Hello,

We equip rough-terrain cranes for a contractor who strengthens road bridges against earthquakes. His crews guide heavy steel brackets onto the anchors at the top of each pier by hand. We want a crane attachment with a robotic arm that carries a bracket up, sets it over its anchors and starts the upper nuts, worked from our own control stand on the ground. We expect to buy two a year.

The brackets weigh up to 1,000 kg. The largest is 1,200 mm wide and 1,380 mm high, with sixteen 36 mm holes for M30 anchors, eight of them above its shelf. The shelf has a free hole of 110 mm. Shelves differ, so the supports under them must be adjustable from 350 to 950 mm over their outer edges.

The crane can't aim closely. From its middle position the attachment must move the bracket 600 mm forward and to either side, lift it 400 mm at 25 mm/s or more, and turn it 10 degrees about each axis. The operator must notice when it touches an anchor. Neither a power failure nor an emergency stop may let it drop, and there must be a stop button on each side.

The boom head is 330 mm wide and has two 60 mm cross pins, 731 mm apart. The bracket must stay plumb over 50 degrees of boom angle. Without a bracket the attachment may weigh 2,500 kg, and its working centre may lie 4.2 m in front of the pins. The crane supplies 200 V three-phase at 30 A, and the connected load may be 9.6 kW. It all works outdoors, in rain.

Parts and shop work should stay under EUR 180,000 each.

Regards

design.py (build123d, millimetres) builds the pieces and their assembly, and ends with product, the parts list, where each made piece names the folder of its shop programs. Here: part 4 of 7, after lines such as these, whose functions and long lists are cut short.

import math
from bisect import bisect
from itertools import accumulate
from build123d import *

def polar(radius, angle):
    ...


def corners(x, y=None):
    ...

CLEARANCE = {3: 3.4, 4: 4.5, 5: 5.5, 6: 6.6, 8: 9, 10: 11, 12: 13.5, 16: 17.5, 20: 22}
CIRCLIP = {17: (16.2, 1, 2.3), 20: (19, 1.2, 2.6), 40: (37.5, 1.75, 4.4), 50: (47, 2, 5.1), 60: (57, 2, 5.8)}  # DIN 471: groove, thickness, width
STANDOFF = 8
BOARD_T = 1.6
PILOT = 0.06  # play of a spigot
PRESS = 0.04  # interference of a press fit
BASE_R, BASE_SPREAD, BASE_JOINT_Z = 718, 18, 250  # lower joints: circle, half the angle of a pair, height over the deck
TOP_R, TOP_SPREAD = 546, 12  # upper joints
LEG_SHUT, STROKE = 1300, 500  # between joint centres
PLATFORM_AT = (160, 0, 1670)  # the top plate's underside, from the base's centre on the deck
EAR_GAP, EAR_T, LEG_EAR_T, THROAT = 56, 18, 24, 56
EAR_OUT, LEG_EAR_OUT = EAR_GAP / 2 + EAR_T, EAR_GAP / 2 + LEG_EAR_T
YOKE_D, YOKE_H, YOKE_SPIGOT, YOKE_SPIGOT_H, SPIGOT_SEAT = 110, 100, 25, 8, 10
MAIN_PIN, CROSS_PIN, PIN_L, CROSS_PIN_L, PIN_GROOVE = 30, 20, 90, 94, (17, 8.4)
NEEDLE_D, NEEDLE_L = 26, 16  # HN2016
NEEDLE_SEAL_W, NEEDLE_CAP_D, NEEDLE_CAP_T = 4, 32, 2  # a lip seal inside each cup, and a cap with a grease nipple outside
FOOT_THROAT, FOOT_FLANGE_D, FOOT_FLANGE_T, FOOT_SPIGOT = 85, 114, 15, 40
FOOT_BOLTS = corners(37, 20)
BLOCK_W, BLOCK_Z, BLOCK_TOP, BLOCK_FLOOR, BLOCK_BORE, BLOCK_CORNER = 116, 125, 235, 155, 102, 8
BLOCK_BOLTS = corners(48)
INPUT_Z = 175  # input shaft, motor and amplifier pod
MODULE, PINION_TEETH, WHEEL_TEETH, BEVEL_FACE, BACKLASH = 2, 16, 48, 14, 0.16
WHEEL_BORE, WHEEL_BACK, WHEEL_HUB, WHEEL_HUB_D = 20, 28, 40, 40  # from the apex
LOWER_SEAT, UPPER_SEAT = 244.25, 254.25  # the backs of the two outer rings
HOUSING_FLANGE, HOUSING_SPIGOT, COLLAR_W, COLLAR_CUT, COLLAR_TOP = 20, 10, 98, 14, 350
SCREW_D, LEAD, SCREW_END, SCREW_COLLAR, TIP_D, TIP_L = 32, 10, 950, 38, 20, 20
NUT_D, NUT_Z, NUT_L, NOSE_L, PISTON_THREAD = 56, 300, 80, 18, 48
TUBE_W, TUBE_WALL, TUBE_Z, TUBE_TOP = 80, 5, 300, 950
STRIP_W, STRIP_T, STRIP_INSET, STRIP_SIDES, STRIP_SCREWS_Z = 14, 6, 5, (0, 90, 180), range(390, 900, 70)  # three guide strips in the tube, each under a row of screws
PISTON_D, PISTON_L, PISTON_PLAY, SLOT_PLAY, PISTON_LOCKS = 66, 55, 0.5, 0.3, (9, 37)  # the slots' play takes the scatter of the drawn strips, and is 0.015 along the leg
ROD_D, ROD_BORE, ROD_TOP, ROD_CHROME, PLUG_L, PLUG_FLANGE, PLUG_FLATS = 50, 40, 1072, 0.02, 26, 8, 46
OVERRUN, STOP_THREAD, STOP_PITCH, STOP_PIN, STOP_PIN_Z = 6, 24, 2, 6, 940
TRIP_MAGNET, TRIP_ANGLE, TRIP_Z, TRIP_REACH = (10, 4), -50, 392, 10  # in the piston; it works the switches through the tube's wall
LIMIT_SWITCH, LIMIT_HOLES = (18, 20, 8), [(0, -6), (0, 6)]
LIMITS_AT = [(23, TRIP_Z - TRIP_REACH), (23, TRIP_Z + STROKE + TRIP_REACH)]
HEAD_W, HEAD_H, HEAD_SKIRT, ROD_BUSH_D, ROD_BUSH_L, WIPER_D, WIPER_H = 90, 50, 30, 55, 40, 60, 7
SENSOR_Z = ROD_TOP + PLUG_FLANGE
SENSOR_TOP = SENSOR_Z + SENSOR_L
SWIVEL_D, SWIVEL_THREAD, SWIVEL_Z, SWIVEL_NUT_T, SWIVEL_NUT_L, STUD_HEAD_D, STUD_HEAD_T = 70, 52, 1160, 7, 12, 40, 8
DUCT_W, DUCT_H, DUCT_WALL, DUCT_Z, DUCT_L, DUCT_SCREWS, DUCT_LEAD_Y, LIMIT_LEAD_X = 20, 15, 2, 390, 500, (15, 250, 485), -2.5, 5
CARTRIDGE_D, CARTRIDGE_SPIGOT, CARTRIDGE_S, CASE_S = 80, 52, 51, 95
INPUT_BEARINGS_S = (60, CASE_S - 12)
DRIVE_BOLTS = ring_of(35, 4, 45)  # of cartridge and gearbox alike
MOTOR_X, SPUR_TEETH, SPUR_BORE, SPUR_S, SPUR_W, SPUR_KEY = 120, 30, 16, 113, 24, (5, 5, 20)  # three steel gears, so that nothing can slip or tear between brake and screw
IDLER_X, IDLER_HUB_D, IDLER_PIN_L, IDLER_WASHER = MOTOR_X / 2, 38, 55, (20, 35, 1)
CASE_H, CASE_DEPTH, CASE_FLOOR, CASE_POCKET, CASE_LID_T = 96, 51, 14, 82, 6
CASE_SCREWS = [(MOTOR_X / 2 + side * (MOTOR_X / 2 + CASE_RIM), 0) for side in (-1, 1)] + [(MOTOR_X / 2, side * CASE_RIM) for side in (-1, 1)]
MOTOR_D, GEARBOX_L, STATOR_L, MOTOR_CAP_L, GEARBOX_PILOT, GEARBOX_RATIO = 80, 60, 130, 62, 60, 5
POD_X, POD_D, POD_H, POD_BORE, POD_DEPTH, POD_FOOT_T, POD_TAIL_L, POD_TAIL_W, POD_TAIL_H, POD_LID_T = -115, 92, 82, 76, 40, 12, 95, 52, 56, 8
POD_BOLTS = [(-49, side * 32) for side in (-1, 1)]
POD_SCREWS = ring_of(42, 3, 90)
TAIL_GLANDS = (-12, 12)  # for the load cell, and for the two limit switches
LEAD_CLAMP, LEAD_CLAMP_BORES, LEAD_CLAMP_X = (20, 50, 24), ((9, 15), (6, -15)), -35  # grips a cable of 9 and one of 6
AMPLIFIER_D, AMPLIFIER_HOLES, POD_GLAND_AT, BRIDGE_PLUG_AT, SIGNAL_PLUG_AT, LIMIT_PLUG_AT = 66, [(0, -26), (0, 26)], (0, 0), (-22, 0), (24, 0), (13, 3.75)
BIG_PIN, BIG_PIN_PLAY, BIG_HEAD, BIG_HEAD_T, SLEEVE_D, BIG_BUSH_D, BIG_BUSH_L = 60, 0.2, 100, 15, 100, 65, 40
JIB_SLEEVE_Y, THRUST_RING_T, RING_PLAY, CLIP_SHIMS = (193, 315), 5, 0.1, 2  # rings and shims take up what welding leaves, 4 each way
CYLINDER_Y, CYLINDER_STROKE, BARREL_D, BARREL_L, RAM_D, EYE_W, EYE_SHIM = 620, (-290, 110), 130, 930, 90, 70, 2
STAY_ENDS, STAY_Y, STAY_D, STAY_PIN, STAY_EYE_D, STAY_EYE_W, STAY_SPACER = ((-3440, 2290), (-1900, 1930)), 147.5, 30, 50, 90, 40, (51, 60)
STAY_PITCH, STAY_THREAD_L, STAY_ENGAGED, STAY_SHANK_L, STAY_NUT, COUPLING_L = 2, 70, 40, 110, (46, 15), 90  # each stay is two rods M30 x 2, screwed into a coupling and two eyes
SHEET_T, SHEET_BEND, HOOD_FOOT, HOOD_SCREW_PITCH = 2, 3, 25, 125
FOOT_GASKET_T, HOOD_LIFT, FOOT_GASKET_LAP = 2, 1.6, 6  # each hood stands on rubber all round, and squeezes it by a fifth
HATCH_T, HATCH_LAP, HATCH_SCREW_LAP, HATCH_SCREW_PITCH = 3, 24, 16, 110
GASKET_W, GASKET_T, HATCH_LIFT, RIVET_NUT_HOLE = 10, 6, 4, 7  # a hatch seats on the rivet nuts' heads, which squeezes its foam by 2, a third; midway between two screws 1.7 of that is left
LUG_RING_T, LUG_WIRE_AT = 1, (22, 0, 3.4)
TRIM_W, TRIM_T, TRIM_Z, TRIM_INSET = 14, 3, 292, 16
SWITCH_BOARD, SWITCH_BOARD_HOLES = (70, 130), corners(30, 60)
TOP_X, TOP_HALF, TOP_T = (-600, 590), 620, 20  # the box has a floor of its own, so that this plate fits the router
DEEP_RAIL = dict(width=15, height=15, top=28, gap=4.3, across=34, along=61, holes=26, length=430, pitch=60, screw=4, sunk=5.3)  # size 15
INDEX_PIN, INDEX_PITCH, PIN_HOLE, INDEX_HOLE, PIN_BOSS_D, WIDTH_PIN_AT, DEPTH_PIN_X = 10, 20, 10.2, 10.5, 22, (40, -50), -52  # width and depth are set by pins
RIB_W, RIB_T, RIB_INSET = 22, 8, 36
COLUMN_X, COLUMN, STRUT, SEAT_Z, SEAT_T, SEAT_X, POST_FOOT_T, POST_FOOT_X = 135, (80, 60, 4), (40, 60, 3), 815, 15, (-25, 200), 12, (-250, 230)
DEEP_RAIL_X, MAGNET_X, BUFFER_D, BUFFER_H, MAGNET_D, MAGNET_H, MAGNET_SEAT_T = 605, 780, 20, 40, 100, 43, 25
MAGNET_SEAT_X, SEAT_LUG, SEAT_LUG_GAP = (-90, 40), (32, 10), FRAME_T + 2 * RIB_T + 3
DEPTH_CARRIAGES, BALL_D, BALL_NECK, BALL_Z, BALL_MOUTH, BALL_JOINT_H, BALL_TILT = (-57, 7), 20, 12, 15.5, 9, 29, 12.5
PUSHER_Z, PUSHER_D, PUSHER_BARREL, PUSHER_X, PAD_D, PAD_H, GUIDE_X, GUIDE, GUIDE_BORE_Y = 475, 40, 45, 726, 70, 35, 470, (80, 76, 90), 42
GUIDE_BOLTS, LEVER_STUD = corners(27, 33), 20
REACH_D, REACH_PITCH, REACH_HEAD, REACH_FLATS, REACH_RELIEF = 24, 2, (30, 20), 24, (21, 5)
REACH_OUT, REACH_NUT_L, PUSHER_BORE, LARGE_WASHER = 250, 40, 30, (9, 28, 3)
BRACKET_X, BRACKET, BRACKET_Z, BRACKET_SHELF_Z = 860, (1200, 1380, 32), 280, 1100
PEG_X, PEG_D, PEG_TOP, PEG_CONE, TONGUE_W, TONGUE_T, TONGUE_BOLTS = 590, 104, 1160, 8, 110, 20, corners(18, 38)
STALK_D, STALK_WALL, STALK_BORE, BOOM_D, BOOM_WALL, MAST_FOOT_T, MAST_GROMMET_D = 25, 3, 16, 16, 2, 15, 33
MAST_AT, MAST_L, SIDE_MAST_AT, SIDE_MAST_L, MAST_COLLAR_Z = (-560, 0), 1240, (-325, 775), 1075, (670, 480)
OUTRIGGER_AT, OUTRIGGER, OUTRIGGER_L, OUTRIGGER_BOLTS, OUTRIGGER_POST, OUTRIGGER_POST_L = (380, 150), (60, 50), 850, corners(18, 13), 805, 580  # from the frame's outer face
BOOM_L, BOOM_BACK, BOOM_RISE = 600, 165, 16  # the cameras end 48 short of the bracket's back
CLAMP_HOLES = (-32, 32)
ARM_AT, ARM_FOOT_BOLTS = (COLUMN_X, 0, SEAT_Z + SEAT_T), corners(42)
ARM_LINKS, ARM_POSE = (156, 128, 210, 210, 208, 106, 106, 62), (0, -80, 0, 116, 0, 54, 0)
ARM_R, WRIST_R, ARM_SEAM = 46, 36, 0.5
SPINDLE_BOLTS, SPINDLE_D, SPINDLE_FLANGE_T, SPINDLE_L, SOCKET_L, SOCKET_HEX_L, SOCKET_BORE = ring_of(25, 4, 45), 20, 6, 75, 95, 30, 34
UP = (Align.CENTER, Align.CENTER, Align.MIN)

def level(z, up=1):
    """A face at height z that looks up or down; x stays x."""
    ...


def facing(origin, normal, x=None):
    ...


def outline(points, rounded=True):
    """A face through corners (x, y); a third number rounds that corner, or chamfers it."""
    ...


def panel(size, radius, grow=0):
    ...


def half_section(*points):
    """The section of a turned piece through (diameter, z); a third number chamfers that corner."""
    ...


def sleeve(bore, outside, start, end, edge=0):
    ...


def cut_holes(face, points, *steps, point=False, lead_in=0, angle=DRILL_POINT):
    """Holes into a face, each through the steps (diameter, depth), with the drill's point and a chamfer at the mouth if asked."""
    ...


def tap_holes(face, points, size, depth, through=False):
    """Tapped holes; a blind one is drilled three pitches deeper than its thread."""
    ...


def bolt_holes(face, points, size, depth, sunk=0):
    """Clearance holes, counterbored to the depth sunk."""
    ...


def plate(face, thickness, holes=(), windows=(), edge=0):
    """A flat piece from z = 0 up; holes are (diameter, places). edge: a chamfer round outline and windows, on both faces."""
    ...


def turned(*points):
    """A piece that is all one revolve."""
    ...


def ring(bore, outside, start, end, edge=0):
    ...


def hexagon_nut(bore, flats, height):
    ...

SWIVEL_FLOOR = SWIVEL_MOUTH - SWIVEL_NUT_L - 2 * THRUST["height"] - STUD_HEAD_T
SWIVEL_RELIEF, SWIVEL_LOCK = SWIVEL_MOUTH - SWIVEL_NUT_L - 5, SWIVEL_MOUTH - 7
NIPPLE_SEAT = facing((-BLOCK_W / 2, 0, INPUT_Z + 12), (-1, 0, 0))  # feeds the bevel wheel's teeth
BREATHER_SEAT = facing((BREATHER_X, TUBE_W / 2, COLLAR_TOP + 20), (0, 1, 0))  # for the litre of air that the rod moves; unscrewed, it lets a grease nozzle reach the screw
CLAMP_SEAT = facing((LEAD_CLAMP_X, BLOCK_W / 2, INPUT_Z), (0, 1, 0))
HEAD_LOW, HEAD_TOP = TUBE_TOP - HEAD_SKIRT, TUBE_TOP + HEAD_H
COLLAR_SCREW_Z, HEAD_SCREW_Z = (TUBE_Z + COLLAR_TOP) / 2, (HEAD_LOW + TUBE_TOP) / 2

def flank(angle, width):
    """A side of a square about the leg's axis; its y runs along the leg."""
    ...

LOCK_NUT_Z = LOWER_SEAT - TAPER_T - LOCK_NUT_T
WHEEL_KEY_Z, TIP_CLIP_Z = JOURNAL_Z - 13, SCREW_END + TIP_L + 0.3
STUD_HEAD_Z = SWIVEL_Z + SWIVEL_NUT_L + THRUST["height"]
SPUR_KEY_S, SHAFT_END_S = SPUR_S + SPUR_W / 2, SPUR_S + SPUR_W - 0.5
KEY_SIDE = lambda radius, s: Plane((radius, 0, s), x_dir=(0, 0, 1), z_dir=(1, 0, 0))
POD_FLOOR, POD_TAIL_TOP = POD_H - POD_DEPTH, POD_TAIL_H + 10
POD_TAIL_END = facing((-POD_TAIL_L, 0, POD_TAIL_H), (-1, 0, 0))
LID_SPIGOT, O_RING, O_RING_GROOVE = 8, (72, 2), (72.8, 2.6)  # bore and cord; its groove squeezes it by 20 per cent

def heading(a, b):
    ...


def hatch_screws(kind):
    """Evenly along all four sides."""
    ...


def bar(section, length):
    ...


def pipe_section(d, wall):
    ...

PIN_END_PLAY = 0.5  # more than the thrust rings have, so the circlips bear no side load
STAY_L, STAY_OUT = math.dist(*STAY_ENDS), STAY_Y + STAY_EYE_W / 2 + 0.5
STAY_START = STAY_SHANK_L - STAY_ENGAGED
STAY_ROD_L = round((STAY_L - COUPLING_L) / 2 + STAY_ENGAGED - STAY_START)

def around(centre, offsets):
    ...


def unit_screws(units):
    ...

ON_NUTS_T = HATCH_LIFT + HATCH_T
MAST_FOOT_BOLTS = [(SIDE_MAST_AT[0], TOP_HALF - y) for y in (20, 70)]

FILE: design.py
def make_arm_seat():
    side = [(SEAT_X[0], 38, 8), (COLUMN_X - 60, 55), (SEAT_X[1], 55, 8)]  # narrow at the rear, between the tracks
    return plate(outline(side + [(p[0], -p[1], *p[2:]) for p in side[::-1]]), SEAT_T, [(6, around(ARM_AT, ARM_FOOT_BOLTS)), (25, [ARM_AT[:2]])])


SEAT_HALF, DEPTH_PIN_Z = SEAT_LUG_GAP / 2 + SEAT_LUG[1], -DEEP_RAIL["top"] - RIB_INSET
SEAT_SCREWS = [hole for x in DEPTH_CARRIAGES for hole in around((x, 0), corners(DEEP_RAIL["holes"] / 2))]


def make_magnet_seat():
    """Spans two carriages. Two lugs straddle the frame, for the pin."""
    with BuildPart() as seat:
        extrude(Pos(sum(MAGNET_SEAT_X) / 2, 0) * panel((MAGNET_SEAT_X[1] - MAGNET_SEAT_X[0], 2 * SEAT_HALF), 8), MAGNET_SEAT_T)
        for side in (1, -1):
            extrude(Pos(DEPTH_PIN_X, side * (SEAT_HALF - SEAT_LUG[1] / 2)) * panel(SEAT_LUG, 2), DEPTH_PIN_Z - 14)
        bolt_holes(level(MAGNET_SEAT_T), SEAT_SCREWS, 4, MAGNET_SEAT_T, MAGNET_SEAT_T - 11)
        tap_holes(level(MAGNET_SEAT_T), [(0, 0)], 12, MAGNET_SEAT_T, through=True)
        cut_holes(facing((DEPTH_PIN_X, SEAT_HALF, DEPTH_PIN_Z), (0, 1, 0)), [(0, 0)], (PIN_HOLE, 2 * SEAT_HALF))
    return seat.part


BALL_STUD, SOCKET_STUD, MAGNET_THREAD = 18, 12, 15  # all M12


def make_joint_ball():
    """Its neck ends the tilt."""
    with BuildPart() as ball:
        revolve(half_section((0, -BALL_STUD), (12, -BALL_STUD, 1), (12, 0), (BALL_NECK, BALL_Z), (0, BALL_Z)), Axis.Z)
        add(hexagon_nut(8, 19, 5))
        with Locations((0, 0, BALL_Z)):
            Sphere(BALL_D / 2)
    return ball.part


def make_joint_socket():
    top = BALL_JOINT_H + SOCKET_STUD
    with BuildPart() as socket:
        revolve(half_section((0, BALL_MOUTH), (34, BALL_MOUTH, 3), (34, BALL_JOINT_H, 1), (12, BALL_JOINT_H), (12, top, 1), (0, top)), Axis.Z)
        Box(30, 40, 4 * top, mode=Mode.INTERSECT)  # spanner flats
        with Locations((0, 0, BALL_Z)):
            Sphere(BALL_D / 2 + 0.02, mode=Mode.SUBTRACT)
    return socket.part


def electromagnet(d, height):
    """Pot, potted coil and core; tapped M12 behind."""
    return turned((0, MAGNET_THREAD), (12, MAGNET_THREAD), (12, 0), (d, 0, 2), (d, height, 1), (0.8 * d, height), (0.8 * d, height - 1), (0.45 * d, height - 1), (0.45 * d, height), (0, height))


def make_shelf_magnet():
    return electromagnet(MAGNET_D, MAGNET_H)


def make_face_magnet():
    return electromagnet(PAD_D, PAD_H)


PUSHER_SHOULDER = GUIDE_X + GUIDE[0] / 2 - PUSHER_X
PUSHER_CLIP = PUSHER_SHOULDER - GUIDE[0] - 0.2
PUSHER_L = GUIDE[0] - PUSHER_SHOULDER + 10
LEVER_SEAT = facing((0, PUSHER_BARREL / 2, -REACH_NUT_L / 2), (0, 1, 0))
REACH_X = BRACKET_X - PAD_H - BALL_JOINT_H  # the spindle's head
REACH_IN, REACH_L = REACH_X - REACH_HEAD[1] - PUSHER_X, REACH_X - PUSHER_X + REACH_NUT_L + REACH_OUT


def make_pusher():
    """The spindle's barrel, from its nose. Its shoulder bears on the guide, and a circlip holds it there."""
    groove, clip, _ = CIRCLIP[PUSHER_D]
    shank, end = PUSHER_D - 0.1, -PUSHER_L
    with BuildPart() as pusher:
        revolve(half_section((PUSHER_BORE, end), (shank, end, 1), (shank, PUSHER_CLIP - clip - 0.25), (groove, PUSHER_CLIP - clip - 0.25), (groove, PUSHER_CLIP), (shank, PUSHER_CLIP), (shank, PUSHER_SHOULDER),
                             (PUSHER_BARREL, PUSHER_SHOULDER), (PUSHER_BARREL, 0, 1), (REACH_D, 0), (REACH_D, -REACH_NUT_L), (PUSHER_BORE, -REACH_NUT_L)), Axis.Z)
        tap_holes(LEVER_SEAT, [(0, 0)], 8, PUSHER_BARREL / 2, through=True)
    return pusher.part


def make_pusher_spindle():
    """From its head, greased. A washer on its tail keeps it in the barrel."""
    (head, length), (relief, width) = REACH_HEAD, REACH_RELIEF
    with BuildPart() as spindle:
        revolve(half_section((0, -REACH_L), (REACH_D, -REACH_L, 1.5), (REACH_D, -length - width), (relief, -length - width), (relief, -length), (head, -length), (head, 0, 1), (0, 0)), Axis.Z)
        Box(REACH_FLATS, 2 * head, 3 * REACH_L, mode=Mode.INTERSECT)
        tap_holes(level(0), [(0, 0)], 12, BALL_STUD + 4)
        tap_holes(level(-REACH_L, -1), [(0, 0)], 8, 16)
    return spindle.part


def make_pusher_guide():
    """z stands out from the frame."""
    length, height, width = GUIDE
    with BuildPart() as guide:
        extrude(outline([(*p, 6) for p in corners(length / 2, width / 2)]), height)
        cut_holes(facing((length / 2, 0, GUIDE_BORE_Y), (1, 0, 0)), [(0, 0)], (PUSHER_D, length), lead_in=1)
        bolt_holes(level(height), GUIDE_BOLTS, 8, height, height - 36)
        tap_holes(level(height), [(0, 0)], 8, height - GUIDE_BORE_Y, through=True)
    return guide.part


def make_clamping_lever():
    with BuildPart() as lever:
        revolve(half_section((0, -LEVER_STUD), (8, -LEVER_STUD, 0.8), (8, 0), (13, 0), (13, 6), (18.5, 6), (16, 26, 1.5), (0, 26)), Axis.Z)
        for x, z, w, h in ((0, 18, 11, 9), (20, 23, 10, 8), (63, 35, 13, 7)):
            with BuildSketch(facing((x, 0, z), (1, 0, 0))):
                Ellipse(w / 2, h / 2)
        loft()
    return lever.part


BRACKET_RIBS_Y, BRACKET_HOLES = (-250, 250), [(y, z) for y in (-410, -140, 140, 410) for z in (90, 390, 990, 1290)]


def make_bracket():
    """The work: origin under the middle of its back plate's inner face."""
    width, height, t = BRACKET
    shelf = BRACKET_SHELF_Z - BRACKET_Z
    with BuildPart() as bracket:
        Box(t, width, height, align=(Align.MIN, Align.CENTER, Align.MIN))
        for z in (shelf, shelf - 330):
            extrude(level(z) * outline([(0, -560), (0, 560), (-135, 560, 20), (-420, 130, 60), (-420, -130, 60), (-135, -560, 20)] if z == shelf else [(0, -400), (0, 400), (-40, 400), (-300, 110, 40), (-300, -110, 40), (-40, -400)]), t)
        for y in BRACKET_RIBS_Y:
            extrude(Plane.XZ.offset(y) * outline([(0, shelf + t), (0, height - 10), (-40, height - 10), (-290, shelf + t + 30), (-290, shelf + t)]), 11, both=True)
            extrude(Plane.XZ.offset(y) * outline([(0, shelf - 330), (-180, shelf - 330), (-40, 60), (0, 60)]), 11, both=True)
        cut_holes(facing((t, 0, 0), (1, 0, 0)), BRACKET_HOLES, (36, t))
        cut_holes(level(shelf + t), [(PEG_X - BRACKET_X, 0)], (110, t))
    return bracket.part


# Cameras on their stalks


def make_mast():
    return bar(pipe_section(STALK_D, STALK_WALL), MAST_L)


def make_side_mast():
    return bar(pipe_section(STALK_D, STALK_WALL), SIDE_MAST_L)


def make_outrigger_post():
    return bar(pipe_section(STALK_D, STALK_WALL), OUTRIGGER_POST_L)


def make_camera_boom():
    return bar(pipe_section(BOOM_D, BOOM_WALL), BOOM_L)


def make_mast_foot():
    x, y = SIDE_MAST_AT
    shape = outline([(x - 25, TOP_HALF - 90, 8), (x + 25, TOP_HALF - 90, 8), (x + 47, y + 30, 8), (x - 47, y + 30, 8)])
    return plate(shape, MAST_FOOT_T, [(CLEARANCE[8], MAST_FOOT_BOLTS), (6, around(SIDE_MAST_AT, [(dx, 0) for dx in CLAMP_HOLES])), (STALK_BORE, [SIDE_MAST_AT])])


def make_outrigger():
    """Along z from the side frame; y is up."""
    with BuildPart() as piece:
        extrude(panel(OUTRIGGER, 0), OUTRIGGER_L)
        tap_holes(level(0, -1), OUTRIGGER_BOLTS, 8, 18)
        tap_holes(facing((0, OUTRIGGER[1] / 2, 0), (0, 1, 0), (0, 0, 1)), [(OUTRIGGER_POST + y, 0) for y in CLAMP_HOLES], 6, 15)
    return piece.part


def make_mast_collar():
    """Takes a lamp or a second camera."""
    with BuildPart() as collar:
        revolve(sleeve(STALK_D, 40, 0, 30, 1), Axis.Z)
        with Locations((0, 23, 15)):
            Box(22, 14, 20)  # the ear with the clamping screw
    return collar.part


def make_flange_clamp():
    with BuildPart() as clamp:
        with BuildSketch():
            SlotOverall(84, 44)
        extrude(amount=8)
        Cylinder(18, 50, align=UP)
        with Locations((0, 21, 34)):
            Box(22, 16, 22)  # the ear with the clamping screw
        cut_holes(level(50), [(0, 0)], (STALK_D, 42), (STALK_BORE, 50), lead_in=1)
        bolt_holes(level(8), [(x, 0) for x in CLAMP_HOLES], 6, 8)
    return clamp.part


def make_tee_clamp():
    """Caps a stalk, and grips a boom across it."""
    with BuildPart() as clamp:
        revolve(half_section((STALK_D, -35), (36, -35, 1), (36, 8), (0, 8), (0, 0), (STALK_D, 0)), Axis.Z)
        with Locations((0, 0, BOOM_RISE)):
            Cylinder(14, 50, rotation=(0, 90, 0))
        cut_holes(facing((25, 0, BOOM_RISE), (1, 0, 0)), [(0, 0)], (BOOM_D, 50))
    return clamp.part


def make_mast_camera():
    """Looks along x; its foot clamps over a stalk."""
    with BuildPart() as camera:
        Box(44, 44, 32, align=UP)
        fillet(camera.edges().filter_by(Axis.X), 5)
        revolve(sleeve(STALK_D, 32, -20, 0), Axis.Z)
        with Locations((22, 0, 16)):
            Cylinder(12, 14, rotation=(0, 90, 0), align=UP)
    return camera.part


def make_boom_camera():
    """Clamps over the boom's end, and looks across it along y: into the gap between bracket and pier, where the anchors meet their holes."""
    with BuildPart() as camera:
        revolve(Pos(0, 0, 14) * Rot(-90, 0, 0) * half_section((0, -20), (30, -20, 1), (30, 35, 1), (22, 35), (22, 32), (0, 32)), Axis((0, 0, 14), (0, 1, 0)))
        revolve(sleeve(0, 22, -25, 10), Axis.Z)
        cut_holes(level(-25, -1), [(0, 0)], (BOOM_D, 25))
    return camera.part


# ---------------------------------------------------------------- Lofted bodies


def section(x, y0, y1, z0, z1, n, mid, slope, side):
    """The outline across X at x: y0 to y1 wide at height mid, z0 to z1 high. n: 2 an ellipse, 3 full, 6 nearly square; (above, below) if they differ. Both halves lean in from mid by slope, the draft."""
    y, half, edges = (y0 + y1) / 2, (y1 - y0) / 2, []
    for high, power in zip((z1 - mid, z0 - mid), n if isinstance(n, tuple) else (n, n)):
        if abs(high) < 1e-6:
            edges.append(Edge.make_line((x, y1, mid), (x, y0, mid)))
            continue
        lean = min(slope * abs(high), 0.6 * half)
        turns = [k * math.pi / 400 for k in range(401)]
        rise = [abs(math.sin(t)) ** (2 / power) if 0 < k < 400 else 0 for k, t in enumerate(turns)]
        fine = [Vector(x, y + (half - lean * r) * math.copysign(abs(math.cos(t)) ** (2 / power), math.cos(t)), mid + high * r) for t, r in zip(turns, rise)]
        run = [0, *accumulate((b - a).length for a, b in zip(fine, fine[1:]))]
        spots = [(bisect(run, s := run[-1] * k / 12) - 1, s) for k in range(1, 12)]
        points = [fine[0], *(fine[i] + (fine[i + 1] - fine[i]) * ((s - run[i]) / (run[i + 1] - run[i])) for i, s in spots), fine[-1]]
        ways = [Vector(0, -lean, way * high).normalized() * (run[-1] / 12) for way in (1, -1)]
        edges.append(Edge.make_spline(points, ways, parameters=list(range(13)), scale=False))
    return Wire([edges[side < 0], Edge.make_line((x, y0, mid), (x, y1, mid))] if side else edges)


def rounded_end(s, depth, how):
    """Rows that close the end s over depth: a "dome", a barrel about "y" or "z" (which narrows at its tip, for draft), or "flat" with an edge of that radius."""
    x, y0, y1, z0, z1, n, mid = s
    y, out = (y0 + y1) / 2, []
    for f in (0.12, 0.2, 0.3, 0.4, 0.5, 0.6, 0.7, 0.8, 0.87, 0.93, 0.97, 0.99, 1):
        fy, fz = {"dome": (f, f), "y": (1, f), "z": (f, 1 - (1 - f) ** 4 * 1.3), "flat": (1, 1)}[how]
        edge = abs(depth) * (1 - f) * (how == "flat")
        out.append((x + depth * (1 - math.sqrt(1 - f * f)), y + (y0 - y) * fy + edge, y + (y1 - y) * fy - edge, mid + (z0 - mid) * fz + edge, mid + (z1 - mid) * fz - edge, n, mid))
    return out


def even(rows):
    """Rows at even steps, on curves that pass through the given ones and never overshoot them: a loft through uneven sections bulges."""
    flat = [(*r[:5], *(r[5] if isinstance(r[5], tuple) else (r[5], r[5])), r[6]) for r in rows]
    steps = [math.hypot(b[0] - a[0], max(abs(v - u) for u, v in zip(a[1:5], b[1:5]))) for a, b in zip(flat, flat[1:])]
    rates = [[(v - u) / h for u, v in zip(a, b)] for a, b, h in zip(flat, flat[1:], steps)]
    slopes = [rates[0], *([2 * p * q / (p + q) if p * q > 0 else 0 for p, q in zip(a, b)] for a, b in zip(rates, rates[1:])), rates[-1]]
    out, count = [], min(max(round(sum(steps) / 15), 20), 40)
    for i in range(count):
        s, k = i * sum(steps) / (count - 1), 0
        while k < len(steps) - 1 and s > steps[k]:
            s, k = s - steps[k], k + 1
        t, h = s / steps[k], steps[k]
        r = [(1 + 2 * t) * (1 - t) ** 2 * a + t * (1 - t) ** 2 * h * p + t * t * (3 - 2 * t) * b + t * t * (t - 1) * h * q for a, b, p, q in zip(flat[k], flat[k + 1], slopes[k], slopes[k + 1])]
        out.append((*r[:5], (r[5], r[6]), r[7]))
    return out


def laid(rows, wall, start, end, past):
    rows = [(*r[:5], r[5] if len(r) > 5 else 2.5, r[6] if len(r) > 6 else (r[3] + r[4]) / 2) for r in rows]
    if wall:
        slope = lambda k, i: (rows[min(k + 1, len(rows) - 1)][i] - rows[max(k - 1, 0)][i]) / (rows[min(k + 1, len(rows) - 1)][0] - rows[max(k - 1, 0)][0])
        rows = [(r[0], *(r[i] + wall * math.hypot(1, slope(k, i)) * (1 if i % 2 else -1) for i in range(1, 5)), *r[5:]) for k, r in enumerate(rows)]
    for way, how in ((1, start), (-1, end)):
        first, rest = (rows[0], rows[1:]) if way > 0 else (rows[-1], rows[-2::-1])
        first = (first[0] + way * (wall if how else -past * bool(wall)), *first[1:])
        rows = ((rounded_end(first, way * max(how[0] - wall, 1), how[1]) if how else [first]) + rest)[::way]
    return even(rows)


def body(rows, wall=0.0, start=None, end=None, side=0, past=1.0, draft=1.5, at=Plane.XY):
    """A smooth solid along X through rows (x, y0, y1, z0, z1, n, mid); n and mid may be left off; mid = z0 (a flat bottom) is for solid bodies with square or dome ends only.
    start, end: (depth, "dome", "y", "z" or "flat") closes that end inside the first or last x, round or with an edge radius, and the next row lies further in than depth; None cuts it square and leaves it open.
    With wall: the room inside, which runs past an open end. side: 1 or -1 gives only what lies above or below mid; a room then reaches 1 past it, so that a half shell is the one less the other. at: where X, Y and Z lie."""
    rows = [(*r[:6], r[6] - side * bool(wall)) for r in laid(rows, wall, start, end, past)]
    near = [(rows[max(k - 1, 0)], rows[min(k + 1, len(rows) - 1)]) for k in range(len(rows))]
    steep = [min(math.hypot(1, max(abs(b[1] - a[1]), abs(b[2] - a[2])) / (b[0] - a[0])), 4) for a, b in near]
    return Solid.make_loft([at * section(*r, math.tan(math.radians(draft)) * s, side) for r, s in zip(rows, steep)])


# ---------------------------------------------------------------- The nut arm, bought whole. A link runs along z from its inner joint; bending joints turn about y

LARGE_DRIVE, SMALL_DRIVE, DRIVE_OUTPUT_T = (76, 34), (58, 24), 8  # diameter and length of the actuators' cases
ARM_CABLE_WAY = 10
FORWARD = Plane((0, 0, 0), x_dir=(0, 0, 1), z_dir=(1, 0, 0))  # rows run along z; their y is -y


def arm_link(length, round_r, barrel_r, side, barrel_first):
    """A tube that flows into half a barrel on one side of a bending joint."""
    wide, seam = 1.35 * barrel_r, ARM_SEAM
    reach = length - seam
    across = lambda near, far: (near, far) if side > 0 else (-far, -near)
    rows = [(-barrel_r, *across(seam, wide), -barrel_r, barrel_r, 5), (6, *across(seam, wide), -barrel_r, barrel_r, 5), (1.15 * barrel_r, *across(seam, wide - 3), 3 - barrel_r, barrel_r - 3, 3.5)]
    if length > 150:
        rows += [(0.58 * length, *across(-4, 0.5 * (wide + round_r)), 7 - round_r, round_r - 7, 2.4)]
    rows += [(reach - (34 if length > 150 else 24), -round_r, round_r, -round_r, round_r, 2), (reach, -round_r, round_r, -round_r, round_r, 2)]
    return body(rows, start=(barrel_r, "y"), draft=0, at=FORWARD if barrel_first else Plane((0, 0, length), x_dir=(0, 0, -1), z_dir=(-1, 0, 0)))


def drive_pocket(face, size):
    cut_holes(face.offset(2), [(0, 0)], (size[0], size[1] - ARM_SEAM + 2))


def output_pocket(face, size):
    cut_holes(face.offset(2), [(0, 0)], (size[0] - 14, DRIVE_OUTPUT_T - ARM_SEAM + 2))


def make_arm_base():
    with BuildPart() as base:
        with BuildSketch():
            RectangleRounded(104, 104, 10)
        extrude(amount=8)
        revolve(half_section((0, 8), (2 * ARM_R + 4, 8), (2 * ARM_R, 70), (2 * ARM_R, ARM_LINKS[0] - ARM_SEAM, 1), (0, ARM_LINKS[0] - ARM_SEAM)), Axis.Z)
        drive_pocket(level(ARM_LINKS[0] - ARM_SEAM), LARGE_DRIVE)
        cut_holes(level(0, -1), [(0, 0)], (25, 10), (70, 100), (ARM_CABLE_WAY, 120))
        bolt_holes(level(8), ARM_FOOT_BOLTS, 6, 8)
    return base.part


def inner_link(k, round_r, barrel_r, before, after):
    """From a twisting joint to a bending one, whose actuator it holds."""
    with BuildPart() as link:
        add(arm_link(ARM_LINKS[k], round_r, barrel_r, 1, False))
        output_pocket(level(ARM_SEAM, -1), before)
        drive_pocket(facing((0, -ARM_SEAM, ARM_LINKS[k]), (0, 1, 0)), after)
    return link.part


def outer_link(k, round_r, barrel_r, before, after):
    """From a bending joint to a twisting one, whose actuator it holds."""
    with BuildPart() as link:
        add(arm_link(ARM_LINKS[k], round_r, barrel_r, -1, True))
        output_pocket(facing((0, ARM_SEAM, 0), (0, -1, 0)), before)
        drive_pocket(level(ARM_LINKS[k] - ARM_SEAM), after)
    return link.part


def make_arm_shoulder():
    return inner_link(1, ARM_R, ARM_R, LARGE_DRIVE, LARGE_DRIVE)


def make_arm_upper():
    return outer_link(2, ARM_R - 2, ARM_R, LARGE_DRIVE, LARGE_DRIVE)


def make_arm_elbow():
    return inner_link(3, ARM_R - 2, ARM_R, LARGE_DRIVE, LARGE_DRIVE)


def make_arm_forearm():
    return outer_link(4, WRIST_R, ARM_R, LARGE_DRIVE, SMALL_DRIVE)


def make_arm_wrist():
    return inner_link(5, WRIST_R, WRIST_R, SMALL_DRIVE, SMALL_DRIVE)


def make_arm_hand():
    return outer_link(6, WRIST_R, WRIST_R, SMALL_DRIVE, SMALL_DRIVE)


def make_arm_flange():
    """With the wrist camera."""
    with BuildPart() as flange:
        revolve(sleeve(0, 2 * WRIST_R + 2, ARM_SEAM, ARM_LINKS[7], 1), Axis.Z)
        extrude(level(22) * outline([(30, -22), (50, -45, 6), (72, -45, 10), (72, 45, 10), (50, 45, 6), (30, 22)]), 30)
        output_pocket(level(ARM_SEAM, -1), SMALL_DRIVE)
        cut_holes(level(ARM_LINKS[7]), [(0, 0)], (31.5, 4))  # ISO 9409-1-50-4-M6
        cut_holes(level(ARM_LINKS[7]), SPINDLE_BOLTS, (6, 10))
    return flange.part


def actuator_case(size):
    """Motor, strain-wave gear, torque sensor, encoders and slip ring in one can."""
    return ring(ARM_CABLE_WAY, size[0], -size[1], -0.05, 0.5)


def actuator_output(size):
    return ring(ARM_CABLE_WAY, size[0] - 14, 0, DRIVE_OUTPUT_T, 0.5)


def make_large_actuator():
    return actuator_case(LARGE_DRIVE)


def make_large_output():
    return actuator_output(LARGE_DRIVE)


def make_small_actuator():
    return actuator_case(SMALL_DRIVE)


def make_small_output():
    return actuator_output(SMALL_DRIVE)


SQUARE_DRIVE, SQUARE_L, SOCKET_PIN, SOCKET_PIN_Z = 12.7, 15, 4, 8  # ISO 1174, half inch
SPINDLE_SECTION = [(0, -3), (31.5 - PILOT, -3, 0.5), (31.5 - PILOT, 0), (63, 0), (63, SPINDLE_FLANGE_T, 1), (SPINDLE_D, SPINDLE_FLANGE_T, 2), (SPINDLE_D, SPINDLE_L, 1), (0, SPINDLE_L)]


def make_nut_spindle():
    with BuildPart() as spindle:
        revolve(half_section(*SPINDLE_SECTION), Axis.Z)
        with BuildSketch(level(SPINDLE_L)):
            RectangleRounded(SQUARE_DRIVE - 0.1, SQUARE_DRIVE - 0.1, 1.5)
        extrude(amount=SQUARE_L)
        cut_holes(facing((SQUARE_DRIVE, 0, SPINDLE_L + SOCKET_PIN_Z), (1, 0, 0)), [(0, 0)], (SOCKET_PIN + 0.2, 2 * SQUARE_DRIVE))
        bolt_holes(level(SPINDLE_FLANGE_T), SPINDLE_BOLTS, 6, SPINDLE_FLANGE_T)
    return spindle.part


def make_nut_socket():
    """Deep: the anchor passes on through the nut."""
    floor, neck = SQUARE_L + 5, SOCKET_L - SOCKET_HEX_L - 4
    with BuildPart() as socket:
        revolve(half_section((0, 0), (34, 0, 1), (34, 12), (44, floor - 2), (44, neck - 9), (62, neck), (62, SOCKET_L, 1), (SOCKET_BORE, SOCKET_L), (SOCKET_BORE, floor), (0, floor)), Axis.Z)
        with BuildSketch():
            Rectangle(SQUARE_DRIVE, SQUARE_DRIVE)
        extrude(amount=17, mode=Mode.SUBTRACT)
        cut_holes(facing((20, 0, SOCKET_PIN_Z), (1, 0, 0)), [(0, 0)], (SOCKET_PIN, 40))
        with BuildSketch(level(SOCKET_L)):
            RegularPolygon(46.4 / 2, 6, major_radius=False)
        extrude(amount=-SOCKET_HEX_L, mode=Mode.SUBTRACT)
    return socket.part


def make_socket_pin():
    return ring(0, SOCKET_PIN + PRESS, -17, 17, 0.5)

# ---------------------------------------------------------------- Where each copy goes, what it moves with, what holds it and when it is put in

PLACES, BODIES, JOINS, JOINTS, LOOPS, COUPLES, DRIVES, CABLES = {}, {"jib": []}, [], [], [], [], [], []
FLIP = Rot(180, 0, 0)
HERE = Location()


def numbers(vector):
    return [round(v, 6) for v in vector]


class Bench:
    """A frame in which pieces are put together, step by step."""

    def __init__(self, frame, body, steps=None):
        self.frame, self.body, self.steps = frame, body, [] if steps is None else steps

    def at(self, place=HERE, body=None):
        """The same assembly, seen from another frame or for another body."""
        return Bench(self.frame * place, body or self.body, self.steps)

    def aside(self, place=HERE, body=None):
        """A group that is built on its own."""
        return Bench(self.frame * place, body or self.body)

    def point(self, *xyz):
        return numbers((self.frame * Pos(*xyz)).position)

    def way(self, *xyz):
        return numbers(((self.frame * Pos(*xyz)).position - self.frame.position).normalized())

    def copy(self, piece, place=HERE, body=None):
        PLACES.setdefault(piece, []).append(self.frame * place)
        name = f"{piece}-{len(PLACES[piece])}"
        BODIES.setdefault(body or self.body, []).append(name)
        return name

    def step(self, names, way=(0, 0, 1), travel=100, **more):
        self.steps.append({"put": names, **({"from": self.way(*way), "travel": travel} if self.steps and not more else {}), **more})
        return names

    def put(self, piece, place=HERE, way=(0, 0, 1), travel=100, body=None, **joins):
        """One copy in a step of its own; press=, weld= and the like name the copies that it is joined to."""
        name = self.copy(piece, place, body)
        self.step([name], way, travel)
        for how, others in joins.items():
            JOINS.extend([name, other, how] for other in ([others] if isinstance(others, str) else others))
        return name

    def screws(self, size, length, face, points, kind="Screw", then=None):
        """then: the way on to the outside, where there is no straight one."""
        names = [self.copy(f"{kind} M{size}x{length}", face.location * Pos(*p)) for p in points]
        if then:
            return self.step(names, path=[numbers(Vector(self.way(*face.z_dir)) * (length + 10)), list(then)])
        return self.step(names, tuple(face.z_dir), length + 2)

    def take(self, name, group, way=(0, 0, 1), travel=100):
        self.steps.append({"group": name, "steps": group.steps})
        self.steps.append({"put": ["@" + name], **({"from": self.way(*way), "travel": travel} if len(self.steps) > 1 else {})})

    def joint(self, name, kind, on, moves, at=(0, 0, 0), axis=(0, 0, 1), span=None, **more):
        JOINTS.append({"name": name, "type": kind, "on": on, "moves": moves, "at": self.point(*at), "axis": self.way(*axis), **({"range": [round(v, 1) for v in span]} if span else {}), **more})

    def via(self, at, way, body=None):
        """A point on a cable's way."""
        return [body or self.body, self.point(*at), self.way(*way)]


def cable(d, *points, finish="black rubber"):
    CABLES.append({"d": d, "finish": finish, "through": list(points)})


def leg_ends(k, move=HERE):
    """Leg k's joint centres over the deck, and the directions in which its two pairs face."""
    pair, side = 120 * ((k + 1) // 2), (1, -1)[k % 2]
    top_pair = pair + 60 * side
    low = Vector(*polar(BASE_R, pair + side * BASE_SPREAD), BASE_JOINT_Z)
    high = (Pos(*PLATFORM_AT) * move * Pos(*polar(TOP_R, top_pair - side * TOP_SPREAD), -YOKE_H)).position
    return low, high, pair, top_pair


def leg_length(k, move=HERE):
    low, high, *_ = leg_ends(k, move)
    return (high - low).length


def steer(move):
    """The six strokes that move the top plate so."""
    return {f"leg {k + 1}": round(leg_length(k, move) - leg_length(k), 1) for k in range(6)}


def joint_frames(centre, along, pair, up):
    """The frames of plate yoke, block and leg yoke of one universal joint."""
    main = Vector(*polar(1, pair + 90))
    cross = along.cross(main).normalized()
    return [Plane(centre, x_dir=x, z_dir=z).location for x, z in ((main, (0, 0, -up)), (main, main.cross(cross)), (cross.cross(along), along))]


def fit_joint_bushes(bench, yoke):
    for side in (1, -1):
        bench.put("Joint bush", facing((side * EAR_GAP / 2, 0, 0), (-side, 0, 0)).location, (-side, 0, 0), 16, press=yoke)


def fit_needles(bench, yoke):
    for side in (1, -1):
        for piece, y in (("Needle seal", 0), ("Needle bearing", NEEDLE_SEAL_W)):
            bench.put(piece, facing((0, side * (EAR_GAP / 2 + y), 0), (0, side, 0)).location, (0, side, 0), LEG_EAR_T + 2, press=yoke)


def fit_block(bench):
    """Block and main pin go into the plate yoke."""
    bench.put("Joint block", travel=60)
    bench.put("Main pin", Rot(0, 90, 0), (1, 0, 0), PIN_L + 5)


def fit_cross_pin(bench, ears, yoke, then=None):
    """ears: the bench of the leg's yoke, whose caps go in last."""
    bench.put("Cross pin", Rot(90, 0, 0), (0, -1, 0), CROSS_PIN_L + 10)
    bench.screws(8, 30, facing((PIN_GROOVE[0] / 2 + 30, 0, 0), (1, 0, 0)), [(0, 0)], "Set screw", then)
    for side in (1, -1):
        cap = ears.at(facing((0, side * LEG_EAR_OUT, 0), (0, side, 0)).location)
        cap.put("Needle cap", travel=8, press=yoke)
        cap.put("Grease nipple", Pos(0, 0, NEEDLE_CAP_T), travel=8)


def outer_side(k, up):
    """Turns a joint so that its set screw faces away from the other joint of the pair."""
    return Rot(0, 0, 0 if (k % 2 == 0) == (up > 0) else 180)


def build_leg(deck, k):
    """One leg, from foot yoke to rod yoke, as a group. Returns its bench and its two yokes."""
    low, high, pair, top_pair = leg_ends(k)
    along, out = (high - low).normalized(), leg_length(k) - LEG_SHUT
    n = f"leg {k + 1}"
    tube, rod, screw, shaft, idler, carrier, rotor, swivel = (f"{n} {part}" for part in ("tube", "rod", "screw", "input shaft", "idler", "carrier", "rotor", "swivel"))
    leg = deck.aside(joint_frames(low, along, pair, 1)[2], tube)
    slid, spun, down = leg.at(Pos(0, 0, out), rod), leg.at(body=screw), (0, 0, -1)

    # No press force passes through the rollers: the cups go into the bare housing, the upper cone on the bare screw, and the lower cone last, with the screw's collar on a split anvil
    housing, upper_seat, lower_seat = leg.put("Bearing housing"), Pos(0, 0, UPPER_SEAT), Pos(0, 0, LOWER_SEAT) * FLIP
    for place, way in ((upper_seat, (0, 0, 1)), (lower_seat, down)):
        leg.put("Taper outer ring", place, way, 110, press=housing)
    core = spun.aside()
    spindle, nut = core.step([core.copy("Ball screw"), slid.copy("Ball nut")])
    core.put("Taper inner ring", upper_seat, down, 110, press=spindle)
    leg.take(screw, core, travel=180)
    spun.put("Taper inner ring", lower_seat, down, 110, press=spindle)
    spun.put("Lock nut", Pos(0, 0, LOCK_NUT_Z), down, 50)
    collar = spun.put("Stop collar")
    spun.put("Stop pin", Pos(0, 0, STOP_PIN_Z) * Rot(0, 90, 0), (1, 0, 0), SCREW_COLLAR + 2, press=collar)
    spun.put("Tip guide")
    spun.put(f"Circlip {TIP_D}", Pos(0, 0, TIP_CLIP_Z), travel=10, snap=spindle)
    piston = slid.put("Piston", travel=STROKE + 120)
    pocket = flank(TRIP_ANGLE, PISTON_D).offset(-TRIP_MAGNET[1] - 0.5)
    slid.put("Trip magnet", pocket.location * Pos(0, TRIP_Z), tuple(pocket.z_dir), 10, glue=piston)
    welded = slid.aside()
    stem = welded.put("Rod")
    welded.put("Rod end", way=down, travel=20, weld=stem)
    welded.put("Rod plug", travel=PLUG_L + 5, weld=stem)
    slid.take(f"{n} rod", welded, travel=STROKE + 100)
    slid.screws(6, 8, flank(-90, PISTON_THREAD + 2 * 8), [(0, NUT_Z + NUT_L + z) for z in PISTON_LOCKS], "Set screw")
    guide = leg.aside()
    guide.put("Tube")
    seal = guide.put("Collar seal", Pos(0, 0, COLLAR_TOP), down, COLLAR_TOP - TUBE_Z + 5)
    JOINS.append([seal, housing, "glue"])
    for angle in STRIP_SIDES:
        guide.put("Guide strip", Rot(0, 0, angle) * Pos(TUBE_W / 2 - TUBE_WALL - STRIP_T / 2, 0, 0), travel=TUBE_TOP - TUBE_Z)
        guide.screws(5, 10, flank(angle, TUBE_W), [(0, z) for z in STRIP_SCREWS_Z])
    leg.take(f"{n} guide", guide, travel=SENSOR_Z + out - TUBE_Z + 10)
    leg.put("Breather", BREATHER_SEAT.location, (0, 1, 0), 10)
    head = leg.aside()
    cap = head.put("Head")
    head.put("Rod bush", Pos(0, 0, TUBE_TOP), down, HEAD_SKIRT + ROD_BUSH_L + 5, press=cap)
    head.put("Wiper", Pos(0, 0, HEAD_TOP - WIPER_H), travel=20, press=cap)
    leg.take(f"{n} head", head, travel=out + SENSOR_Z - HEAD_LOW + 10)
    for angle in STRIP_SIDES:
        leg.screws(5, 20, flank(angle, COLLAR_W), [(0, COLLAR_SCREW_Z)])
        leg.screws(5, 16, flank(angle, HEAD_W), [(0, HEAD_SCREW_Z)])
    channel = leg.aside(Pos(0, -(TUBE_W + DUCT_H) / 2, DUCT_Z))
    duct = channel.put("Duct")
    for place, way in ((Pos(0, 0, DUCT_L), (0, 0, 1)), (Rot(0, 180, 0), down)):
        channel.put("Duct plug", place, way, 12, press=duct)
    leg.take(f"{n} duct", channel, (0, -1, 0), 30)
    leg.screws(4, 8, facing((0, -TUBE_W / 2 - DUCT_WALL, DUCT_Z), (0, -1, 0)), [(0, z) for z in DUCT_SCREWS])
    for at in LIMITS_AT:
        leg.put("Limit switch", flank(-90, TUBE_W).location * Pos(*at), (0, -1, 0), 15)
        leg.screws(3, 12, flank(-90, TUBE_W).offset(LIMIT_SWITCH[2]), around(at, LIMIT_HOLES))

    # Force sensor and swivel
    slid.put("Force sensor", travel=40)
    turning, inner_end = slid.at(body=swivel), slid.aside()
    inner_end.put("Swivel stud")
    pull = Pos(0, 0, SWIVEL_Z + SWIVEL_NUT_L)
    inner_end.step([inner_end.copy("Thrust housing washer", pull, swivel), inner_end.copy("Thrust shaft washer", pull)], down, 70)
    inner_end.put("Swivel nut", way=down, travel=60, body=swivel)
    inner_end.put("Jam nut", Pos(0, 0, SENSOR_TOP), down, 45)
    slid.take(f"{n} stud", inner_end, travel=35)
    push = Pos(0, 0, LEG_SHUT - SWIVEL_FLOOR) * FLIP
    slid.step([turning.copy("Thrust housing washer", push), slid.copy("Thrust shaft washer", push)], travel=20)
    upper = Bench(deck.frame * joint_frames(high, -along, top_pair, -1)[2], swivel, leg.steps)
    top_yoke = upper.put("Rod yoke", way=down, travel=50)
    fit_needles(upper, top_yoke)
    upper.screws(6, 8, facing((SWIVEL_THREAD / 2 + 8, 0, SWIVEL_LOCK), (1, 0, 0)), [(0, 0)], "Set screw")

    # Bevel stage
    spun.put("Key 6x6x20", KEY_SIDE(WHEEL_BORE / 2 - 3.5, WHEEL_KEY_Z).location, (1, 0, 0), 8, press=spindle)
    wheel = spun.put("Bevel wheel", Pos(0, 0, INPUT_Z), down, 40, press=spindle)
    leg.put("Gear block", way=down, travel=60)
    leg.screws(8, 35, level(BLOCK_TOP + HOUSING_FLANGE), BLOCK_BOLTS)
    leg.put("Grease nipple", NIPPLE_SEAT.location, (-1, 0, 0), 10)
    clamp = leg.at(CLAMP_SEAT.location)
    clamp.put("Lead clamp", travel=10)
    clamp.screws(6, 35, level(LEAD_CLAMP[2]), [(0, 0)])
    yoke = leg.put("Foot yoke", way=down, travel=20)
    leg.screws(8, 30, level(BLOCK_Z - FOOT_FLANGE_T, -1), FOOT_BOLTS)
    fit_needles(leg, yoke)
    across = Pos(0, 0, INPUT_Z) * Rot(90, 0, 0)
    side, unit = leg.at(across), leg.aside(across)
    cartridge = unit.put("Cartridge")
    # A sleeve through the empty outer seat backs the first inner ring while the pinion goes in; the second bearing follows under a flat drift that bears on both its rings
    rings = [[unit.copy("Input outer ring", Pos(0, 0, s)), unit.copy("Input inner ring", Pos(0, 0, s), shaft)] for s in INPUT_BEARINGS_S]
    unit.step(rings[0], down, 30)
    pinion = unit.put("Bevel pinion", way=down, travel=100, body=shaft)
    unit.step(rings[1], travel=60)
    JOINS.extend(join for outer, inner in rings for join in ([outer, cartridge, "press"], [pinion, inner, "press"]))
    unit.put("Circlip 17", Pos(0, 0, CASE_S), travel=55, body=shaft, snap=pinion)
    key = "Key {}x{}x{}".format(*SPUR_KEY)
    unit.put(key, KEY_SIDE(SPUR_BORE / 2 - 3, SPUR_KEY_S).location, (1, 0, 0), 6, shaft, press=pinion)
    side.take(f"{n} input", unit, travel=40)

    # Spur stage and motor
    box, middle = side.aside(), Pos(IDLER_X, 0, 0)
    case = box.put("Gear case")
    box.put("Idler pin", middle * Pos(0, 0, CASE_S), down, IDLER_PIN_L + 5, press=case)
    side.take(f"{n} case", box, travel=60)
    side.screws(6, 60, level(CASE_S + CASE_FLOOR - 4), DRIVE_BOLTS)
    motor = side.aside(Pos(MOTOR_X, 0, CASE_S))
    parts = motor.step([motor.copy(piece, body=body) for piece, body in (("Servo stator", tube), ("Servo rotor", rotor), ("Gearbox carrier", carrier), ("Gearbox case", tube), ("Servo brake", tube), ("Servo encoder", tube), ("Servo cap", tube))], down, 60)
    motor.put(key, KEY_SIDE(SPUR_BORE / 2 - 3, SPUR_KEY_S - CASE_S).location, (1, 0, 0), 6, carrier, press=parts[2])
    side.take(f"{n} motor", motor, down, 60)
    side.at(Pos(MOTOR_X, 0, CASE_S)).screws(6, 20, level(CASE_FLOOR - 4), DRIVE_BOLTS)
    side.put("Idler washer", middle * Pos(0, 0, CASE_S + CASE_FLOOR), travel=IDLER_PIN_L)
    wheel_set = side.aside(middle * Pos(0, 0, SPUR_S) * Rot(0, 0, 180 / SPUR_TEETH), idler)
    between = wheel_set.put("Idler")
    wheel_set.put("Needle bearing", Pos(0, 0, (SPUR_W - NEEDLE_L) / 2), travel=40, press=between)
    side.take(idler, wheel_set, travel=IDLER_PIN_L)
    side.put("Idler washer", middle * Pos(0, 0, CASE_S + CASE_DEPTH - IDLER_WASHER[2]), travel=10)
    gears = []
    for x, body in ((0, shaft), (MOTOR_X, carrier)):
        end = side.at(Pos(x, 0, SPUR_S), body)
        gears.append(end.put("Spur gear", travel=40))
        end.put("End washer", Pos(0, 0, SPUR_W), travel=15)
        end.screws(6, 16, level(SPUR_W + 2), [(0, 0)])
    lid = side.at(Pos(0, 0, CASE_S + CASE_DEPTH))
    cover = lid.put("Gear cover", travel=20)
    lid.screws(4, 14, level(CASE_LID_T), CASE_SCREWS)
    for x in (0, MOTOR_X):
        lid.put("Shaft cap", Pos(x, 0, CASE_LID_T), travel=15, press=cover)

    # Amplifier pod
    pod = side.at(Pos(POD_X, 0, BLOCK_W / 2))
    pod.put("Pod", way=(-1, 0, 0), travel=40)
    pod.screws(6, 25, level(POD_FOOT_T), [(x - POD_X, y) for x, y in POD_BOLTS])
    pod.put("Gland M12", Pos(*POD_GLAND_AT) * FLIP, down, 12)
    for y in TAIL_GLANDS:
        pod.put("Gland M12", POD_TAIL_END.location * Pos(y, 0), (-1, 0, 0), 12)
    pod.step([pod.copy("Standoff", Pos(x, y, POD_FLOOR)) for x, y in AMPLIFIER_HOLES], travel=POD_DEPTH + 10)
    pod.put("Amplifier board", Pos(0, 0, POD_FLOOR + STANDOFF), travel=POD_DEPTH)
    pod.screws(3, 6, level(POD_FLOOR + STANDOFF + BOARD_T), AMPLIFIER_HOLES)
    lid = pod.aside(Pos(0, 0, POD_H))
    lid.put("Pod lid")
    lid.put("Lid seal", Pos(0, 0, -LID_SPIGOT / 2), down, 10)
    pod.take(f"{n} pod lid", lid, travel=15)
    pod.screws(4, 16, level(POD_H + POD_LID_T), POD_SCREWS)

    leg.joint(n, "slide", tube, rod, (0, 0, TUBE_TOP), span=(-out - OVERRUN, STROKE - out + OVERRUN))
    STOPS.extend({"joint": n, "at": at, "between": [nut, other]} for at, other in zip(JOINTS[-1]["range"], (spindle, collar)))
    leg.joint(screw, "hinge", tube, screw, (0, 0, UPPER_SEAT))
    side.joint(shaft, "hinge", tube, shaft, (0, 0, INPUT_BEARINGS_S[1]))
    wheel_set.joint(idler, "hinge", tube, idler, (0, 0, SPUR_W / 2))
    motor.joint(carrier, "hinge", tube, carrier, (0, 0, -10))
    motor.joint(rotor, "hinge", tube, rotor, (0, 0, -GEARBOX_L - STATOR_L / 2))
    slid.joint(swivel, "hinge", rod, swivel, (0, 0, STUD_HEAD_Z))
    COUPLES.extend([
        {"follows": screw, "drive": n, "ratio": -360 / LEAD, "between": [spindle, nut], "unit": True},
        {"follows": shaft, "drive": screw, "ratio": -WHEEL_TEETH / PINION_TEETH, "between": [pinion, wheel]},
        {"follows": idler, "drive": shaft, "ratio": -1, "between": [between, gears[0]]},
        {"follows": carrier, "drive": idler, "ratio": -1, "between": [gears[1], between]},
        {"follows": rotor, "drive": carrier, "ratio": GEARBOX_RATIO, "between": parts[1:3], "unit": True}])
    # 3.2 N m x 15 x 0.66 (gears, screw and guides) x 2 pi / 10 mm = 20 kN; 3000 rpm gives 33 mm/s.
    # The motor gives three times that for short. Its drive stops at 45 kN, within the ratings of screw and load cell; the brake holds that (4.3 N m)
    DRIVES.append({"joint": n, "by": parts[:2], "rated": 19600, "peak": 45000, "speed": 33, "brake": True})
    return leg, yoke, top_yoke


def build_legs(deck):
    """Stands the legs in the base's yokes, and pins a plate yoke to each rod. The joints only follow the legs, and are listed without a range, though their yokes meet at 53 degrees or more"""
    legs = []
    for k in range(6):
        low, high, pair, top_pair = leg_ends(k)
        n, along = f"leg {k + 1}", (high - low).normalized()
        cross = deck.at(joint_frames(low, along, pair, 1)[1] * outer_side(k, 1), f"{n} lower block")
        fit_block(cross)
        leg, foot_yoke, rod_yoke = build_leg(deck, k)
        legs.append(leg)
        deck.take(n, leg, tuple(along), 60)
        fit_cross_pin(cross, cross.at(body=leg.body), foot_yoke, numbers((*polar(400, pair), 0)))
        cross.joint(f"{n} tilt", "hinge", deck.body, cross.body, axis=(1, 0, 0))
        cross.joint(f"{n} lean", "hinge", cross.body, f"{n} tube", axis=(0, 1, 0))

        seat, block, _ = joint_frames(high, -along, top_pair, -1)
        hanger = deck.aside(seat, "platform")
        fit_joint_bushes(hanger, hanger.put("Plate yoke"))
        fit_block(Bench(deck.frame * block * outer_side(k, -1), f"{n} upper block", hanger.steps))
        deck.take(f"{n} hanger", hanger, tuple(along), 60)
        cross = deck.at(block * outer_side(k, -1), f"{n} upper block")
        fit_cross_pin(cross, cross.at(body=f"{n} swivel"), rod_yoke)
        cross.joint(f"{n} upper lean", "hinge", f"{n} swivel", cross.body, axis=(0, 1, 0))
        if k == 0:
            cross.joint(f"{n} upper tilt", "hinge", cross.body, "platform", axis=(1, 0, 0))
        else:  # the main pin runs in two bushes
            LOOPS.extend({"between": [cross.body, "platform"], "at": cross.point(side * (EAR_GAP + EAR_T) / 2, 0, 0), "axis": cross.way(1, 0, 0)} for side in (1, -1))
    return legs


STOPS = []
DOWNWARD = (0, 0, -1)


def side_view(y):
    """For a flat piece drawn in (x, z): its underside lies at y, and its thickness runs toward -y."""
    return Plane.XZ.offset(-y).location


def upright(y0, y1):
    """A plate drawn in (x, z) that fills y0 to y1."""
    return side_view(max(y0, y1))


def crosswise(at, side, y=0):
    """z points outward on that side, through a point of the side view."""
    return facing((at[0], side * y, at[1]), (0, side, 0)).location


def leaning(at, angle):
    """x leaves a point of the side view at that angle."""
    return Pos(at[0], 0, at[1]) * Rot(0, -angle, 0)


def fit_pin(bench, piece, at, side, face, grip):
    pin, pack = bench.put(piece, crosswise(at, side, face), (0, side, 0), grip + 30), face - grip
    for k in range(CLIP_SHIMS):
        bench.put("Eye shim", crosswise(at, side, pack - (k + 1) * EYE_SHIM), (0, -side, 0), 18)
    bench.put(f"Circlip {BIG_PIN}", crosswise(at, side, pack - CLIP_SHIMS * EYE_SHIM - PIN_END_PLAY - CIRCLIP[BIG_PIN][1]), (0, -side, 0), 12, snap=pin)


def fit_gland(bench, face, size, piece=None, wall=SHEET_T):
    """A gland or a breather in a sheet wall, with its nut behind."""
    bench.put(piece or f"Gland M{size}", face.location, tuple(face.z_dir), 12)
    bench.put({12: "Small gland nut", 20: "Gland nut"}[size], face.offset(-wall).location, tuple(-face.z_dir), 12)


def fit_trim(bench, piece, place, face, points):
    """An orange strip on a sheet wall, whose outside is that face."""
    bench.put(piece, place, tuple(face.z_dir), 10)
    bench.screws(4, 12, face.offset(TRIM_T), points)
    bench.step([bench.copy("Nut M4", face.offset(-SHEET_T).location * Pos(*p) * FLIP) for p in points], tuple(-face.z_dir), 10)


def fit_rivet_nuts(bench, sheet, points):
    JOINS.extend([nut, sheet, "crimp"] for nut in bench.step([bench.copy("Rivet nut", Pos(*p)) for p in points], travel=22))


def fit_hood(bench, hood_piece, end_pieces, width, hatches, x=0, taper=0):
    """Hood and ends, TIG welded, with the rivet nuts and gaskets of its hatches; returns the group, and its left and right end."""
    group = bench.aside()
    shell = group.put(hood_piece)
    ends = {side: group.put(piece, Pos(x, side * width / 2, 0) * Rot(0, 0, side * taper) * upright(0, side * SHEET_T), (0, side, 0), 20, weld=shell) for side, piece in zip((1, -1), end_pieces)}
    for kind, face in hatches:
        rim = group.at(face.location)
        fit_rivet_nuts(rim, shell, hatch_screws(kind))
        rim.put(f"{kind} gasket", travel=10, glue=shell)
    return group, ends


def close_hood(bench, name, cover, screws, hatches, travel):
    """Gasket, hood and hatches; each hatch has a breather, so that the box draws no water in as it cools."""
    bench.put(f"{name} gasket", travel=travel)
    bench.take(f"{name.lower()} hood", cover, travel=travel)
    bench.screws(5, 10, level(HOOD_LIFT + SHEET_T), screws)
    for k, (kind, face) in enumerate(hatches):
        lid = bench.aside(face.offset(HATCH_LIFT).location)
        lid.put(kind)
        fit_gland(lid, level(HATCH_T), 12, "Breather", HATCH_T)
        bench.take(f"{name.lower()} hatch {k + 1}", lid, tuple(face.z_dir), 12)
        bench.screws(5, 16, face.offset(ON_NUTS_T), hatch_screws(kind))


def hood_lug(face):
    return face.offset(-SHEET_T).location * FLIP * Rot(0, 0, -90)


def fit_earth(floor, cover, at, face):
    """Floor and hood each have an earth stud of their own, on bare metal."""
    floor.put("Earth lug", Pos(*at), travel=10)
    floor.screws(5, 8, level(LUG_RING_T), [at])
    cover.screws(5, 12, face, [(0, 0)])
    inside = cover.at(hood_lug(face))
    for piece, z in (("Earth lug", 0), ("Nut M5", LUG_RING_T)):
        inside.step([inside.copy(piece, Pos(0, 0, z))], path=[numbers(Vector(inside.way(0, 0, 1)) * 15), numbers(Vector(cover.way(0, 0, -1)) * 300)])


def fit_in_wall(bench, piece, nut, at, side, width):
    bench.put(piece, crosswise(at, side, width / 2 + SHEET_T), (0, side, 0), 50)
    bench.put(nut, crosswise(at, side, width / 2), (0, -side, 0), 50)


def fit_grommets(bench, face, points, piece):
    bench.step([bench.copy(piece, face.location * Pos(*p)) for p in points], tuple(face.z_dir), 10)


def fit_units(bench, units):
    for piece, at in units:
        bench.put(piece, Pos(*at), travel=200)
        bench.screws(5, 10, level(3), unit_screws([(piece, at)]))


def fit_switch_board(bench, at):
    holes = around(at, SWITCH_BOARD_HOLES)
    bench.step([bench.copy("Standoff", Pos(*p)) for p in holes], travel=10)
    bench.put("Switch board", Pos(*at, STANDOFF), travel=30)
    bench.screws(3, 6, level(STANDOFF + BOARD_T), holes)


def build_stay(fixed, side):
    """From the coupling outward; each thread is locked by a nut."""
    stay = fixed.aside(Pos(0, side * STAY_Y, 0) * leaning(STAY_ENDS[0], heading(*STAY_ENDS)) * Pos(STAY_L / 2, 0, 0))
    stay.put("Stay coupling", Rot(0, 90, 0) * Pos(0, 0, -COUPLING_L / 2))
    for turn in (90, -90):
        half = stay.at(Rot(0, turn, 0))
        half.put("Stay nut", Pos(0, 0, COUPLING_L / 2), travel=20)
        half.put("Stay", Pos(0, 0, STAY_L / 2 - STAY_START - STAY_ROD_L), travel=STAY_THREAD_L)
        half.put("Stay nut", Pos(0, 0, STAY_L / 2 - STAY_SHANK_L - STAY_NUT[1]), travel=STAY_THREAD_L)
        half.put("Stay eye", Plane((0, 0, STAY_L / 2), x_dir=(0, 0, -1), z_dir=(0, 1, 0)).location, travel=STAY_THREAD_L)
    return stay
